**Kick-off: portable gantry crane, fixed height**

Small machine shops and repair yards need to lift engines, gearboxes and machine tools where there is no overhead crane. We will build them a fixed-height portable gantry crane. The crew pushes it over the load by hand, lifts, and moves the load on across level indoor concrete. We expect to sell 300 a year. Factory cost should stay near 1,000 euros.

**Load**
- Rated load is 2 short tons (1,814 kg, 17.8 kN) anywhere the trolley can reach. Allow 15% more for trolley and hoist, and 25% of the rated load for impact.
- It must pass a proof load of 125% without lasting set.
- Wheels will catch on floor joints. With load and hoist hung, a side force of 10% of their weight at the track, along or across it, must neither tip the crane nor leave a set.
- With load and hoist at midspan, the track may sag 6 mm at most, so that the trolley stays where it is left.

**Fit**
- Customers bring their own trolley and hoist. The trolley is 250 mm long and runs on a parallel lower flange 100 mm wide. Their hoist chains suit a track underside 3,048 mm above the floor.
- Free track: at least 2.4 m. Free floor between the legs: also 2.4 m, with the wheels turned any way.
- Floor space: at most 3.5 m by 2.0 m, again with the wheels turned any way.

**Handling**
- Total mass: 300 kg at most.
- It travels in a van in pieces, none over 80 kg or 3.2 m long.
- Two people must be able to roll it loaded.

**Marking**
- The rated load must be readable from both sides of the track.

Processes and suppliers are open.

# The design

## What the floor and the hook do to the frame

Load and hoist weigh 1.15 × 17.8 = 20.5 kN. Impact brings the design load to 24.9 kN. The side force is 2.05 kN, acting about 3.06 m above the floor.

With the trolley hard against the stops at one end, its middle is 1,080 mm from midspan, and the near leg takes 20.5 × 2,545 / 2,930 = 17.8 kN. The worst floor joint stops one leg's wheels only, so that leg's top corner takes the whole racking moment: 2.05 × 3.05 = 6.3 kN m.

For the main members I hold the design-load stress under two thirds of yield, 237 MPa in S355.

## Layout: what fits the van and leaves the track free

| Choice | Taken | Alternative | Why it loses |
|---|---|---|---|
| Beam position | Between the uprights | On top of them | Needs at least 3,020 mm, so a 6 m bar gives one beam, not two |
| Corner | Bolted, stiff | Knee braces 300 mm out | Free track falls to 2,240 mm |
| Leg | Upright bolted to base | Welded T | About 89 kg with castors, over the 80 kg limit; without them still a T of 3.0 by 1.7 m, awkward in a van |
| Beam material | Steel | Aluminium, same section | Sag triples to about 13.6 mm |

Upright centres are 2,930 mm apart. Two 2,810 mm beams, or two 2,834 mm uprights, come out of a 6 m bar. This serves the cost aim.

## A beam sized by sag

The beam is 150 mm deep with 100 × 12 mm flanges and a 6 mm web: I = 12.5 million mm⁴. The worst span is between wheel contacts with the castors trailing outward, 3,030 mm. Bending sag is 20,470 × 3,030³ / (48 × 210,000 × 12.5 million) = 4.5 mm, and shear adds about 0.2 mm. The same flanges and web at 125 mm depth would sag 6.9 mm. Stress at the design load is 24.9 × 3.03 / 4 = 18.9 kN m over 166,000 mm³, or 114 MPa.

Four plates, 60 × 50 × 10 mm, stand on the lower flange, two at each end, and stop the trolley 150 mm short of the seats. They reach 25 mm past the flange's edge, to meet the trolley's side plates as well as its wheels. Two share the side force; at the top edge it bends each plate's foot at 1,025 × 50 / 533 = 96 MPa.

## Holding the corner square in 120 mm

Each beam end rests on a seat angle with two M16 bolts. Two M12 bolts, 120 mm above the seat face, tie its end plate to a head angle on top of the upright.

The racking moment pulls the upper pair with 6.3 / 0.12 = 52 kN. The head angle's standing leg then bends at its root: 52 kN × 19 mm / 3,825 mm³ = 258 MPa. That sets its 15 mm thickness. The pull turns the corner through solid rolled steel, not through a weld.

Pushed the other way with the wheels trailing outward, the leg also bends 41 mm under the side force and about 8 mm under the trail. The corner then takes 6.3 + 15.7 × (0.135 + 0.049) = 9.2 kN m, and the seat must hold 9.2 / 0.12 + 2.05 = 79 kN. Class 8.8 bolts at 200 N m would clamp with 200 / (0.2 × 0.016) = 62 kN each, so friction would hold 50 to 62 kN at a coefficient of 0.4 to 0.5. The joint could then slip. The holes are 16.5 mm, so from mid-hole the bolts bear after about 0.5 mm, which is about 13 mm at the foot. That would stay as a set, so the M16 bolts are class 10.9, tightened to 320 N m: 2 × 100 × 0.4 = 80 kN. That is only about 1% above the 79 kN, which a torque wrench's scatter can use up, so the seat needs more or larger bolts, still to be worked out, and the grip must be tested.

## Uprights and bases

The upright is 90 mm square tube with a 6 mm wall. The corner moment of 9.2 kN m gives 184 MPa, and axial load adds 8 MPa. As a swaying post of twice its height it buckles at about 125 kN, five times the design load.

The base is 100 mm square tube, also with a 6 mm wall. With the castors pointing away from each other, the contacts are 1,575 mm apart and the stress is 24.9 × 1.575 / 4 / 62,300 mm³ = 158 MPa.

Two 5 mm foot plates bring the upright out to the base's width. They bolt to 10 mm side plates with eight M12 bolts. Against a push across the beam these must hold 2.05 × 2.71 = 5.6 kN m. At 33 kN clamp each and friction of 0.4, they grip about 7 kN m in pure turning. Vertical load and sway use up that margin; beyond it the bolts bear, from mid-hole after about 1 mm, which is about 40 mm at the track. That too would stay as a set, so the foot needs stronger or wider-set bolts, to be sized before release.

## Castors

The busiest castor takes half the leg load (8.9 kN), 2.05 × 3.06 / 1.475 = 4.3 kN from the side force, and about 1.3 kN from trail and own weight: 14.5 kN in all. I buy kingpinless units rated 1,800 kg (17.7 kN) with hard cast nylon wheels, 150 × 60 mm, and a foot-worked brake on each wheel. At 1.0 m spacing the same sum would reach 16.8 kN, almost the rating. The spacing of 1,475 mm keeps about 18% in hand.

## Making 300 a year

At this volume, and with the cost aim, I use stock sections and cut plate. The tubes are common sizes; the beam and angle sizes must still be confirmed with a stockist. Money goes into drilling and welding jigs, not dies for steel parts.

| Piece | Material | Process and what it asks |
|---|---|---|
| Beam | S355 | Saw, drill; holes clear of the web |
| Upright | S355 | Saw square |
| Base | S355 | Saw; tap through pad and floor after welding |
| Seat, head angles | S355 | Saw rolled angle, drill; spanner room |
| End, foot plates | S355 | Laser-cut outline, drill loaded holes |
| Side plate | S235 | The same; about 80 MPa in bending at the lower bolt holes |
| Castor pad | S235 | Laser-cut, tap on the welded base |
| Trolley stop | S235 | Laser-cut; welded to the flange, clear of the web's root |
| Capacity label | PVC film | Printed and die-cut; flat on the web |

Frames are MIG-welded in jigs, then blasted and painted 60 microns thick. Threads and clamped faces are masked. Castors, tube plugs and fasteners (class 8.8, but for the M16 bolts, class 10.9 with class 10 nuts) are bought.

## Order of assembly

1. Weld and paint the beam, uprights and bases. Stick a label on each side of the web.
2. Bolt the castors to the bases at the bench.
3. Lower each upright between its side plates and fit eight bolts.
4. Hang the beam from lifting gear and bring a leg to each end.
5. Fit seat bolts, then head bolts. Square the frame and tighten: class 10.9 M16 to 320 N m, M12 to 80 N m.
6. Press in the plugs, then open the trolley and fit it round the flange, between the fixed stops. They keep it 150 mm short of the seats.

## Check against the brief

| Target | Verdict |
|---|---|
| Rated load with hoist and impact | To be tested. Beam (114 MPa) and base (158 MPa) stay under 237 MPa in overall bending; open are the flange's local bending under the trolley's wheels and the seat, about 291 MPa if the whole load sits on its bolt line |
| 125% proof, no set | To be tested, for the seat's sake |
| 10% side force, no tipping | Across: met, 15.8 kN m resists 6.3. Along, trolley against its stops and wheels trailing inward: met. Without stops it would run on to the seat, where a rigid frame has 7.4 against 6.3, but the side force bends the leg 2,050 × 3,050³ / (3 × 210,000 × 2.25 million) = 41 mm and the trail bends it about 11 mm more; the load leans out with it, which takes 1.2 to 1.4. That leaves as little as 6.0, and it could tip. The fixed stops, 150 mm inside the seats, add 20.5 × 0.15 = 3.1: 7.4 + 3.1 − 1.4 = 9.1 against 6.3 |
| 10% side force, no set | Missed; I estimate local peaks of 300 to 365 MPa at seat welds, tube corners and web end, which reaches yield. These spots must be thickened and the bolts at seat and foot must grip harder, by how much is to be worked out, and then all tested; 35 kg are in hand |
| Sag 6 mm | Met, about 4.7 mm below the track's ends; both ends sink about 1 mm alike as the bases bend |
| Track 3,048 mm high, flange 100 mm | Met as drawn |
| Free track 2.4 m | Met, 2,710 mm between seats, 2,410 mm between the stops |
| Free floor 2.4 m | Met, 2,627 mm with wheels and their brakes turned inward |
| Floor space 3.5 × 2.0 m | Met, 3,233 × 1,778 mm with the brakes turned outward |
| Mass 300 kg | Met as drawn, about 265 kg; to be weighed again with thicker corners |
| Pieces 80 kg, 3.2 m | Met as drawn: beam with its stops about 71 kg, which leaves 9 kg for thicker web ends; welded upright 2,904 mm |
| Two people roll it loaded | To be tested; 23 kN × about 2% = 460 N |
| Marking on both sides | Missed when the trolley stands at midspan; two labels, one on each side, read MAX 1814 kg in black letters 60 mm high, about 520 mm long on 555 mm of film; the trolley can hide 250 mm of that, so each side needs a second label clear of it |
| 300 a year | To be confirmed; sawn sections and jigs suit it, but a stockist must still confirm the beam and angle sizes |
| Cost 1,000 euros | Not costed, which must be done before release; stock sections, two beams per bar and no dies for steel parts serve it |

I accept one limit for a simple frame. It won't bear a kerb strike or towing. Another stays open: swinging loaded castors round takes far more push than rolling, so they are pointed before the lift, but whether two people can still change direction under load must be tested.

Two more I don't accept. Without stops, a loaded trolley close to a seat could tip the crane at a floor joint, so stops are welded to the track. Without brakes, it would have to be chocked when parked, and a forgotten chock would let a hung load roll off, so all four castors have wheel brakes, at a price still to be asked. They hold only once the crew has pressed them down. There are no swivel locks, so with the brakes on the crane can still shift by up to 2 × 50 = 100 mm as the castors swing; a trial with a hung load must show whether locks have to be added.

Not yet in the model below:
- thicker corners, and more grip at seat and foot: no release until a side force leaves no set
- a second label on each side

design.py (build123d, millimetres) builds the pieces and their assembly, and ends with product, the parts list, where each made piece names the folder of its shop programs. Its other words: bodies: what moves as one, the first standing still; joins: how the copies of a body hold; joints: a tree, each at 0 in the pose drawn; rolls: how it runs on the floor; order: each copy with the way it comes from, and how far; show: about six seconds of the product at work; along: threaded on before the wire is fixed; carries: the load of its use; yearly: how many are made in a year; spec: the ratings, loads, sizes and flows of such a product.

FILE: design.py
"""Fixed-height portable steel gantry crane, 2 ton: a wide-flange beam bolted between two inverted-T legs on swivel castors."""
from build123d import *


# Frame
UNDER_BEAM = 3048
SPAN = 2930  # between the uprights' centres
TREAD = 1475  # between the castors of one base
RATED_N = 17800  # 2 short tons
HUNG_N = 1.15 * RATED_N  # with the hoist
DESIGN_N = HUNG_N + 0.25 * RATED_N  # with impact
SIDE_N = 0.1 * HUNG_N  # the load swings on when the wheels meet a floor joint

BEAM_H, BEAM_W = 150, 100  # the lower flange is the track of a trolley for 4 in wide-flange beams
WEB, FLANGE = 6, 12
UPRIGHT, UPRIGHT_R = 90, 10
BASE, BASE_R, BASE_L = 100, 12, 1680
TUBE_WALL = 6
SEAT_LEG, SEAT_T, SEAT_W = 65, 12, 100
CAP, HEAD_H, HEAD_T, HEAD_W = 100, 70, 15, 102  # the head angle's long leg caps the upright; the ledge all round takes its fillet weld

# Plates
THICK = 10
CORNER_R = 3
END_H = 60
HEAD_RISE = 6  # head angle and end plate above the beam
SIDE_W, SIDE_H, FOOT_H = 168, 185, 95
# Jigs set the side plates 0.5 further apart than the foot is wide, and the welds take up the tubes' tolerance; drawn as bolted shut
FOOT_T = (BASE - UPRIGHT) / 2
PAD_L = 165  # castor pad, as wide as the base
STOP_W, STOP_H = 60, 50  # trolley stop, past the flange's edge to meet the trolley's side plates too
STOP_Y, STOP_IN = 45, 150  # its middle from the web's; its face from the seat
LABEL_L, LABEL_H, LABEL_T = 555, 110, 0.3

# Bolt holes: ISO 273 fine for M12; the seat's are closer still, so that its M16 bolts locate the leg
HOLE, SEAT_HOLE = 13, 16.5
HEAD_GAUGE, SEAT_GAUGE = 60, 52  # across the web
HEAD_BOLT_DROP = 36  # under the top edge, with room for a spanner below the flange
SEAT_BOLT_OUT = 40  # from the upright's face
FOOT_PITCH_Y, FOOT_PITCH_Z = 126, 50
FOOT_BOLT_DROP = 21  # under the plates' top edge

# Forged swivel castor, 7-1/2 in high, with the heavy 4-1/2 x 6-1/4 in top plate; balls and wheel bearing are undrawn, the brake is drawn plain
CASTOR_H, TRAIL = 190, 50
TOP_W, TOP_L, TOP_T, TOP_R = 114, 159, 10, 8
CASTOR_PITCH_X, CASTOR_PITCH_Y, CASTOR_HOLE = 62, 125, 13.5
RACE_D, RACE_H, CROWN_T = 90, 15, 10
LEG_T, LEG_AHEAD, LEG_BEHIND, LEG_EYE_R = 10, 36, 48, 24
BRAKE_REACH, BRAKE_T, BRAKE_DROP = 95, 15, 90  # behind the axle; its bar; under the top plate
WHEEL_D, WHEEL_W, WHEEL_EDGE_R = 150, 60, 6
RIM_D, WHEEL_WEB, HUB_D, HUB_L = 104, 44, 60, 66
AXLE_D, BUSH_D = 20, 30
PLAY = 0.2

# Ribbed plug for the base tube
PLUG_HEAD = 3
PLUG_DEEP, PLUG_SKIN, RIB_H, RIB_T, RIB_PITCH, RIBS = 24, 2.5, 1.5, 1, 5, 4
RIB_TIGHT = 0.08  # the ribs are sold 2 mm over the bore and fold back as barbs; drawn as squeezed

# Fasteners by thread, class 8.8 but for the seat's: ISO 4017 bolt, ISO 4032 nut, ISO 7089 washer; DIN 127 B lock washer for M12
ACROSS_FLATS = {12: 18, 16: 24, 20: 30}
HEAD_HEIGHT = {12: 7.5, 16: 10, 20: 12.5}
NUT_HEIGHT = {12: 10.8, 16: 14.8}
WASHER_BORE, WASHER_D, WASHER_T = {12: 13, 16: 17}, {12: 24, 16: 30}, {12: 2.5, 16: 3}
LOCK_BORE, LOCK_D, LOCK_T, LOCK_SPLIT, LOCK_SLANT = 12.2, 21.1, 2.5, 0.6, 30
FRAME_M, BEAM_BOLT_L, FOOT_BOLT_L = 12, 50, 40  # tightened to 80 N m; side and foot plates grip on bare blasted faces
CASTOR_BOLT_L = 30  # the same thread and torque; 15 of it engages in pad and tube floor
SEAT_M, SEAT_BOLT_L = 16, 50  # class 10.9 with class 10 nuts, preloaded with 320 N m on hard plain washers; seat and beam grip on bare blasted faces

# Worked out
BASE_BOTTOM = CASTOR_H + THICK
BASE_TOP = BASE_BOTTOM + BASE
SIDE_TOP = BASE_TOP + FOOT_H
HEAD_TOP = UNDER_BEAM + BEAM_H + HEAD_RISE
UPRIGHT_L = HEAD_TOP - HEAD_H - BASE_TOP
BEAM_L = SPAN - CAP - 2 * THICK
SEAT_BOLT_X = (SPAN - UPRIGHT) / 2 - SEAT_BOLT_OUT
STOP_X = (SPAN - UPRIGHT) / 2 - SEAT_LEG - STOP_IN  # the trolley stops' faces, from midspan
AXLE_DROP = CASTOR_H - WHEEL_D / 2
SIDES = (-1, 1)

# Hole centres, each in its own piece; a plate's top edge lies on its x axis, an angle's heel on its y axis
BEAM_HOLES = [(i * SEAT_BOLT_X, j * SEAT_GAUGE / 2) for i in SIDES for j in SIDES]
SEAT_HOLES = [(SEAT_BOLT_OUT, j * SEAT_GAUGE / 2) for j in SIDES]
HEAD_HOLES = [(HEAD_H - HEAD_BOLT_DROP, j * HEAD_GAUGE / 2) for j in SIDES]
END_HOLES = [(i * HEAD_GAUGE / 2, -HEAD_BOLT_DROP) for i in SIDES]
FOOT_HOLES = [(i * FOOT_PITCH_Y / 2, -FOOT_BOLT_DROP - row * FOOT_PITCH_Z) for i in SIDES for row in (0, 1)]
CASTOR_HOLES = [(i * CASTOR_PITCH_X / 2, j * CASTOR_PITCH_Y / 2) for i in SIDES for j in SIDES]
PAD_HOLES = [(x, y - PAD_L / 2) for x, y in CASTOR_HOLES]
BASE_HOLES = [(x, end * TREAD / 2 + y) for end in SIDES for x, y in CASTOR_HOLES]

UP = (Align.CENTER, Align.CENTER, Align.MIN)
DOWN = (Align.CENTER, Align.CENTER, Align.MAX)


def make_beam():
    with BuildPart() as beam:
        with BuildSketch(Plane.YZ):
            Rectangle(WEB, BEAM_H)
            with GridLocations(0, BEAM_H - FLANGE, 1, 2):
                Rectangle(BEAM_W, FLANGE)
        extrude(amount=BEAM_L / 2, both=True)
        with BuildSketch(Plane.XY.offset(-BEAM_H / 2)):
            with Locations(BEAM_HOLES):
                Circle(SEAT_HOLE / 2)
        extrude(amount=FLANGE, mode=Mode.SUBTRACT)
    return beam.part


def make_upright():
    with BuildPart() as upright:
        with BuildSketch():
            RectangleRounded(UPRIGHT, UPRIGHT, UPRIGHT_R)
            offset(amount=-TUBE_WALL, mode=Mode.SUBTRACT)
        extrude(amount=UPRIGHT_L)
    return upright.part


def make_base():
    with BuildPart() as base:
        with BuildSketch(Plane.XZ):
            RectangleRounded(BASE, BASE, BASE_R)
            offset(amount=-TUBE_WALL, mode=Mode.SUBTRACT)
        extrude(amount=BASE_L / 2, both=True)
        with BuildSketch(Plane.XY.offset(-BASE / 2)):  # tapped together with the castor pads
            with Locations(BASE_HOLES):
                Circle(FRAME_M / 2)
        extrude(amount=TUBE_WALL, mode=Mode.SUBTRACT)
    return base.part


def angle(drilled_leg, other_leg, thickness, width, holes, hole_d):
    with BuildPart() as cleat:
        with BuildSketch(Plane.XZ):
            Rectangle(drilled_leg, thickness, align=(Align.MIN, Align.MIN))
            Rectangle(thickness, other_leg, align=(Align.MIN, Align.MIN))
        extrude(amount=width / 2, both=True)
        with Locations(holes):
            Hole(hole_d / 2)
    return cleat.part


def make_seat_angle():
    return angle(SEAT_LEG, SEAT_LEG, SEAT_T, SEAT_W, SEAT_HOLES, SEAT_HOLE)


def make_head_angle():
    return angle(HEAD_H, CAP, HEAD_T, HEAD_W, HEAD_HOLES, HOLE)


def plate(width, height, thickness, holes=(), hole_d=HOLE):
    with BuildPart() as flat:
        with BuildSketch():
            RectangleRounded(width, height, CORNER_R, align=(Align.CENTER, Align.MAX))
        extrude(amount=thickness)
        if holes:
            with Locations(holes):
                Hole(hole_d / 2)
    return flat.part


def make_end_plate():
    return plate(HEAD_W, END_H, THICK, END_HOLES)


def make_foot_plate():
    # Welded to the upright, behind the side plate
    return plate(SIDE_W, FOOT_H, FOOT_T, FOOT_HOLES)


def make_castor_pad():
    # A flat, tapped seat that reaches under the base's round corners
    return plate(BASE, PAD_L, THICK, PAD_HOLES, FRAME_M)


def make_side_plate():
    return plate(SIDE_W, SIDE_H, THICK, FOOT_HOLES)


def make_trolley_stop():
    return plate(STOP_W, STOP_H, THICK)


def make_capacity_label():
    # Printed in black, 60 high: MAX 1814 kg; the print is undrawn
    return plate(LABEL_L, LABEL_H, LABEL_T)


def make_tube_plug():
    bore, corner = BASE - 2 * TUBE_WALL, BASE_R - TUBE_WALL
    sleeve = bore - 2 * RIB_H
    with BuildPart() as plug:
        with BuildSketch():
            RectangleRounded(BASE, BASE, BASE_R)
        extrude(amount=PLUG_HEAD)
        with BuildSketch():
            RectangleRounded(sleeve, sleeve, corner - RIB_H)
        extrude(amount=-PLUG_DEEP)
        with BuildSketch(*[Plane.XY.offset(-RIB_PITCH * (k + 1)) for k in range(RIBS)]):
            RectangleRounded(bore + RIB_TIGHT, bore + RIB_TIGHT, corner)
        extrude(amount=RIB_T)
        Box(sleeve - 2 * PLUG_SKIN, sleeve - 2 * PLUG_SKIN, PLUG_DEEP, align=DOWN, mode=Mode.SUBTRACT)
    return plug.part


def make_castor_plate():
    with BuildPart() as top:
        with BuildSketch():
            RectangleRounded(TOP_W, TOP_L, TOP_R)
        extrude(amount=-TOP_T)
        with Locations(CASTOR_HOLES):
            Hole(CASTOR_HOLE / 2)
        with Locations((0, 0, -TOP_T)):
            Cylinder(RACE_D / 2, RACE_H, align=DOWN)
    return top.part


def make_castor_fork():
    crown_top, inside = -TOP_T - RACE_H - PLAY, HUB_L / 2 + PLAY
    leg_x, leg_top = (LEG_AHEAD - LEG_BEHIND) / 2, LEG_AHEAD + LEG_BEHIND
    axle = Plane.XZ.shift_origin((-TRAIL, 0, -AXLE_DROP))
    with BuildPart() as fork:
        with BuildSketch(Plane.XY.offset(crown_top)):
            Circle(RACE_D / 2)
            with Locations((leg_x, 0)):
                Rectangle(leg_top, 2 * (inside + LEG_T))
        extrude(amount=-CROWN_T)
        with BuildSketch(Plane.XZ.offset(inside), Plane.XZ.offset(-inside - LEG_T)):
            with Locations((leg_x, crown_top - CROWN_T / 2)):
                Rectangle(leg_top, CROWN_T)
            with Locations((-TRAIL, -AXLE_DROP)):
                Circle(LEG_EYE_R)
            make_hull()
        extrude(amount=LEG_T)
        with BuildSketch(axle):  # the axle bolt's head and nut
            RegularPolygon(ACROSS_FLATS[AXLE_D] / 2, 6, major_radius=False)
        extrude(amount=inside + LEG_T + HEAD_HEIGHT[AXLE_D], both=True)
        with BuildSketch(axle):  # spanner bush
            Circle(BUSH_D / 2)
        extrude(amount=inside, both=True)
        with BuildSketch(Plane.XY.offset(-BRAKE_DROP)):  # the wheel brake, let off
            with Locations((-TRAIL, 0)):
                Rectangle(BRAKE_REACH, 2 * (inside + LEG_T), align=(Align.MAX, Align.CENTER))
                Rectangle(BRAKE_REACH - BRAKE_T, 2 * inside, align=(Align.MAX, Align.CENTER), mode=Mode.SUBTRACT)
        extrude(amount=BRAKE_T)
    return fork.part


def make_castor_wheel():
    with BuildPart() as wheel:
        Cylinder(WHEEL_D / 2, WHEEL_W)
        fillet(wheel.edges().filter_by(GeomType.CIRCLE), WHEEL_EDGE_R)
        Hole(RIM_D / 2)
        Cylinder(RIM_D / 2, WHEEL_WEB)
        Cylinder(HUB_D / 2, HUB_L)
        Hole((BUSH_D + PLAY) / 2)
    return wheel.part


def hexagon(m, height):
    with BuildPart() as body:
        Cylinder(0.6 * ACROSS_FLATS[m], height, align=UP)
        chamfer(body.edges().filter_by(GeomType.CIRCLE), 0.11 * ACROSS_FLATS[m])
        with BuildSketch():
            RegularPolygon(ACROSS_FLATS[m] / 2, 6, major_radius=False)
        extrude(amount=height, mode=Mode.INTERSECT)
    return body.part


def make_bolt(m, length):
    with BuildPart() as bolt:
        add(hexagon(m, HEAD_HEIGHT[m]))
        Cylinder(m / 2, length, align=DOWN)
    return bolt.part


def make_nut(m):
    with BuildPart() as nut:
        add(hexagon(m, NUT_HEIGHT[m]))
        Hole(m / 2)
    return nut.part


def make_washer(m):
    with BuildPart() as washer:
        Cylinder(WASHER_D[m] / 2, WASHER_T[m], align=UP)
        Hole(WASHER_BORE[m] / 2)
    return washer.part


def make_lock_washer():
    with BuildPart() as washer:
        Cylinder(LOCK_D / 2, LOCK_T, align=UP)
        Hole(LOCK_BORE / 2)
        with Locations(Location((LOCK_D / 2, 0, LOCK_T / 2), (LOCK_SLANT, 0, 0))):
            Box(LOCK_D / 2, LOCK_SPLIT, LOCK_BORE, mode=Mode.SUBTRACT)
    return washer.part


def on_edge(x, top):
    """Place of a plate that stands across a leg, from x outward, with its top edge at that height."""
    return Location(Plane.YZ.offset(x)) * Pos(0, top)


# Places. A leg's x points to midspan; a bolt's or nut's place is on the work, under its washers, with z pointing out.
FLIP = Rot(180, 0, 0)
LEGS = [Rot(0, 0, turn) * Pos(-SPAN / 2, 0, 0) for turn in (0, 180)]
HALVES = [leg * Rot(0, 0, turn) for leg in LEGS for turn in (0, 180)]
WEB_FACES = [Pos(0, 0, UNDER_BEAM + BEAM_H / 2) * Rot(0, 0, turn) * Rot(90, 0, 0) for turn in (0, 180)]
STOPS = [leg * on_edge(SPAN / 2 - STOP_X - THICK, UNDER_BEAM + FLANGE + STOP_H) * Pos(j * STOP_Y, 0) for leg in LEGS for j in SIDES]
CASTORS = [(i * SPAN / 2, j * TREAD / 2, CASTOR_H) for i in SIDES for j in SIDES]
FOOT_BOLTS = [half * on_edge(BASE / 2 + THICK, SIDE_TOP) * Pos(*p) for half in HALVES for p in FOOT_HOLES]
HEAD_BOLTS = [leg * on_edge(CAP / 2 - HEAD_T, HEAD_TOP) * Pos(*p) * FLIP for leg in LEGS for p in END_HOLES]
SEAT_BOLTS = [Pos(*p, UNDER_BEAM - SEAT_T) * FLIP for p in BEAM_HOLES]
CASTOR_BOLTS = [Pos(c) * Pos(*p, -TOP_T) * FLIP for c in CASTORS for p in CASTOR_HOLES]
FRAME_BOLTS = FOOT_BOLTS + HEAD_BOLTS
FRAME_NUTS = [p * FLIP * Pos(0, 0, grip) for places, grip in ((FOOT_BOLTS, THICK + FOOT_T), (HEAD_BOLTS, HEAD_T + THICK)) for p in places]
SEAT_NUTS = [p * FLIP * Pos(0, 0, SEAT_T + FLANGE) for p in SEAT_BOLTS]


def copies(piece, places, lift=0):
    return [place * Pos(0, 0, lift) * piece for place in places]


if __name__ == "__main__":
    castors = [Pos(c) for c in CASTORS]
    assembly = Compound(children=[
        Pos(0, 0, UNDER_BEAM + BEAM_H / 2) * make_beam(),  # Beam-1
        *copies(on_edge(CAP / 2, HEAD_TOP) * make_end_plate(), LEGS),  # End plate
        *copies(Pos(0, LABEL_H / 2, WEB / 2) * make_capacity_label(), WEB_FACES),  # Capacity label
        *copies(make_trolley_stop(), STOPS),  # Trolley stop
        *copies(make_upright(), LEGS, BASE_TOP),  # Upright
        *copies(Pos(CAP / 2, 0) * Rot(0, -90, 0) * make_head_angle(), LEGS, HEAD_TOP - HEAD_H),  # Head angle
        *copies(Pos(UPRIGHT / 2, 0) * FLIP * make_seat_angle(), LEGS, UNDER_BEAM),  # Seat angle
        *copies(on_edge(UPRIGHT / 2, SIDE_TOP) * make_foot_plate(), HALVES),  # Foot plate
        *copies(make_base(), LEGS, BASE_BOTTOM + BASE / 2),  # Base
        *copies(on_edge(BASE / 2, SIDE_TOP) * make_side_plate(), HALVES),  # Side plate
        *copies(Pos(0, -BASE_L / 2) * Rot(90, 0, 0) * make_tube_plug(), HALVES, BASE_BOTTOM + BASE / 2),  # Tube plug
        *copies(Pos(0, PAD_L / 2) * make_castor_pad(), castors),  # Castor pad
        *copies(make_castor_plate(), castors),  # Castor plate
        *copies(make_castor_fork(), castors),  # Castor fork
        *copies(Pos(-TRAIL, 0) * Rot(90, 0, 0) * make_castor_wheel(), castors, -AXLE_DROP),  # Castor wheel
        *copies(make_bolt(FRAME_M, FOOT_BOLT_L), FOOT_BOLTS, WASHER_T[FRAME_M]),  # Foot bolt
        *copies(make_bolt(FRAME_M, BEAM_BOLT_L), HEAD_BOLTS, WASHER_T[FRAME_M]),  # Beam bolt
        *copies(make_washer(FRAME_M), FRAME_BOLTS + FRAME_NUTS),  # Washer
        *copies(make_lock_washer(), FRAME_NUTS, WASHER_T[FRAME_M]),  # Lock washer
        *copies(make_nut(FRAME_M), FRAME_NUTS, WASHER_T[FRAME_M] + LOCK_T),  # Nut
        *copies(make_bolt(SEAT_M, SEAT_BOLT_L), SEAT_BOLTS, WASHER_T[SEAT_M]),  # Seat bolt
        *copies(make_washer(SEAT_M), SEAT_BOLTS + SEAT_NUTS),  # Seat washer
        *copies(make_nut(SEAT_M), SEAT_NUTS, WASHER_T[SEAT_M]),  # Seat nut
        *copies(make_bolt(FRAME_M, CASTOR_BOLT_L), CASTOR_BOLTS, WASHER_T[FRAME_M] + LOCK_T),  # Castor bolt
        *copies(make_washer(FRAME_M), CASTOR_BOLTS),  # Castor washer
        *copies(make_lock_washer(), CASTOR_BOLTS, WASHER_T[FRAME_M]),  # Castor lock washer
    ])


def made(name, material="mild steel S235", finish="#1873d3 paint"):
    return {name: {"folder": name.lower().replace(" ", "_"), "material": material, "finish": finish}}


def bought(name, material, finish, grams):
    return {"bought": name, "material": material, "finish": finish, "grams": grams}


def trolley_load(x, force):
    return {"on": "Beam-1", "newtons": round(force.length), "way": list(force.normalized()), "at": [x, 0, UNDER_BEAM + FLANGE]}


def named(piece, numbers):
    return [f"{piece}-{n}" for n in numbers]


def put(names, way, travel=30):
    return {"put": names, "from": list(way), "travel": travel}


def bolt_up(bolts, places, first=1, washer="Washer", then=("Lock washer", "Nut")):
    """Steps that fit these bolts, from that one of the places on; the far washer and what follows it come in from the side."""
    steps = []
    for n, bolt in enumerate(bolts, first):
        way = places[n - 1].z_axis.direction
        path = [list(-30 * way), [0, BEAM_W if places[n - 1].position.Y > 0 else -BEAM_W, 0]]
        steps += [put([f"{washer}-{n}"], way), put([bolt], way, SEAT_BOLT_L),
                  *[{"put": [copy], "path": path} for copy in (f"{washer}-{n + len(places)}", *[f"{piece}-{n}" for piece in then])]]
    return steps


def castor_steps(n):
    sets = range(4 * n - 3, 4 * n + 1)
    return [put([f"Castor {part}-{n}" for part in ("plate", "fork", "wheel")], BELOW),
            *[put(named(f"Castor {part}", sets), BELOW, CASTOR_BOLT_L + 5) for part in ("washer", "lock washer", "bolt")]]


def leg_steps(n):
    """Weld an upright and a base, fit the base's castors at the bench, then bolt the two together."""
    inward, a, b = LEGS[n - 1].x_axis.direction, 2 * n - 1, 2 * n
    return [{"group": f"upright {n}", "steps": [
                {"put": [f"Upright-{n}"]}, put([f"Head angle-{n}"], ABOVE),
                put([f"Seat angle-{n}", f"Foot plate-{a}"], inward), put([f"Foot plate-{b}"], -inward)]},
            {"group": f"base {n}", "steps": [
                {"put": [f"Base-{n}"]}, put([f"Side plate-{a}"], inward), put([f"Side plate-{b}"], -inward), put(named("Castor pad", (a, b)), BELOW)]},
            {"group": f"leg {n}", "steps": [
                {"put": [f"@base {n}"]}, *castor_steps(a), *castor_steps(b), put([f"@upright {n}"], ABOVE, FOOT_H + 10),
                *bolt_up(named("Foot bolt", range(8 * n - 7, 8 * n + 1)), FRAME_BOLTS, 8 * n - 7)]}]


# Each castor takes up to 1480 kg, more than a phenolic wheel of this size bears, so the wheel is cast nylon
CASTOR = "forged kingpinless swivel castor 150 x 60, cast nylon wheel with foot brake, axle 20, plate 159 x 114 x 10, 1800 kg"
LOCK_WASHER = bought(f"spring lock washer M{FRAME_M}, DIN 127 B, {LOCK_BORE} x {LOCK_D} x {LOCK_T}", "zinc steel", "zinc steel", 4)
ABOVE, BELOW = (0, 0, 1), (0, 0, -1)
S355 = "structural steel S355"
FOUR = (1, 2, 3, 4)
TROLLEY_END = STOP_X - 250 / 2  # the middle of the user's trolley, 250 long, at the end of its run

product = {
    "name": "Fixed-height steel gantry crane, 2 ton",
    "yearly": 300,
    "pieces": {
        **made("Beam", S355), **made("Upright", S355), **made("Base", S355), **made("Seat angle", S355), **made("Head angle", S355),
        **made("End plate", S355), **made("Foot plate", S355), **made("Side plate"), **made("Castor pad"), **made("Trolley stop"),
        **made("Capacity label", "PVC", "#d5dde6 plastic"),
        "Tube plug": bought("tube end plug for tube 100 x 100 x 5-7", "polyethylene", "black plastic", 60),
        "Castor plate": bought(CASTOR, "steel", "zinc steel", 2100),
        "Castor fork": bought(CASTOR, "steel", "zinc steel", 2700),  # with the brake
        "Castor wheel": bought(CASTOR, "PA6 cast", "black plastic", 1200),
        "Foot bolt": {"bought": f"ISO4017 M{FRAME_M}x{FOOT_BOLT_L}"},
        "Beam bolt": {"bought": f"ISO4017 M{FRAME_M}x{BEAM_BOLT_L}"},
        "Washer": {"bought": f"ISO7089 M{FRAME_M}"},
        "Lock washer": LOCK_WASHER,
        "Nut": {"bought": f"ISO4032 M{FRAME_M}"},
        "Seat bolt": {"bought": f"ISO4017 M{SEAT_M}x{SEAT_BOLT_L}"},  # class 10.9
        "Seat washer": {"bought": f"ISO7089 M{SEAT_M}"},
        "Seat nut": {"bought": f"ISO4032 M{SEAT_M}"},  # class 10
        "Castor bolt": {"bought": f"ISO4017 M{FRAME_M}x{CASTOR_BOLT_L}"},
        "Castor washer": {"bought": f"ISO7089 M{FRAME_M}"},
        "Castor lock washer": LOCK_WASHER,
    },
    "bodies": {"frame": ["Beam-1"], **{f"{part} {n}": [f"Castor {part}-{n}"] for part in ("fork", "wheel") for n in FOUR}},
    "joins": [  # MIG, in jigs, before painting: 5 mm fillets (4 at head angles and foot plates), flare grooves along the tubes' corners; beads undrawn
        *[[f"{a}-{n}", "Beam-1", how] for n in (1, 2) for a, how in (("End plate", "weld"), ("Capacity label", "glue"))],
        *[[stop, "Beam-1", "weld"] for stop in named("Trolley stop", FOUR)],
        *[[f"{a}-{n}", f"Upright-{n}", "weld"] for n in (1, 2) for a in ("Head angle", "Seat angle")],
        *[[f"{a}-{n}", f"{b}-{(n + 1) // 2}", how] for n in FOUR
          for a, b, how in (("Foot plate", "Upright", "weld"), ("Side plate", "Base", "weld"), ("Castor pad", "Base", "weld"), ("Tube plug", "Base", "press"))],
    ],
    "joints": [
        *[{"name": f"swivel {n}", "type": "hinge", "on": "frame", "moves": f"fork {n}", "at": at, "axis": [0, 0, 1]} for n, at in enumerate(CASTORS, 1)],
        *[{"name": f"axle {n}", "type": "hinge", "on": f"fork {n}", "moves": f"wheel {n}", "at": [x - TRAIL, y, z - AXLE_DROP], "axis": [0, 1, 0]}
          for n, (x, y, z) in enumerate(CASTORS, 1)],
    ],
    "rolls": {"along": [1, 0, 0], "wheels": [[f"axle {n}", f"Castor wheel-{n}"] for n in FOUR]},
    "order": [
        {"group": "beam", "steps": [{"put": ["Beam-1"]}, put(["End plate-1"], (-1, 0, 0)), put(["End plate-2"], (1, 0, 0)),
                                    put(named("Trolley stop", (1, 4)), (0, -1, 0), BEAM_W), put(named("Trolley stop", (2, 3)), (0, 1, 0), BEAM_W),
                                    put(["Capacity label-1"], (0, -1, 0), BEAM_W), put(["Capacity label-2"], (0, 1, 0), BEAM_W)]},
        *leg_steps(1), *leg_steps(2),
        {"put": ["@beam"]}, put(["@leg 1"], (-1, 0, 0), 100), put(["@leg 2"], (1, 0, 0), 100),  # the beam hangs from lifting gear
        *bolt_up(named("Seat bolt", FOUR), SEAT_BOLTS, 1, "Seat washer", ["Seat nut"]),
        *bolt_up(named("Beam bolt", FOUR), FRAME_BOLTS, len(FOOT_BOLTS) + 1),
        put(named("Tube plug", (1, 4)), (0, -1, 0)), put(named("Tube plug", (2, 3)), (0, 1, 0)),
    ],
    "show": [
        {"move": {"roll": 900}, "seconds": 2.5},
        {"move": {f"swivel {n}": 180 for n in FOUR}, "seconds": 1.5},
        {"move": {"roll": 0}, "seconds": 2.5},
    ],
    "carries": [{"on": ["Beam-1"], "newtons": RATED_N}],  # it hangs on four trolley wheels on the lower flange
    "spec": {
        "size": [SPAN + TRAIL + BRAKE_REACH + BASE / 2 + THICK + WASHER_T[FRAME_M] + HEAD_HEIGHT[FRAME_M], BASE_L + 2 * PLUG_HEAD, HEAD_TOP],
        "grams": 265000,
        "loads": [*[trolley_load(-TROLLEY_END, Vector(*side, -HUNG_N)) for side in ((SIDE_N, 0), (0, SIDE_N), (-SIDE_N, 0))],
                  *[trolley_load(x, Vector(0, 0, -DESIGN_N)) for x in (0, -TROLLEY_END, TROLLEY_END)]],
        "mates": [["Beam-1", "hoist trolley track, flange 100"]],
    },
}
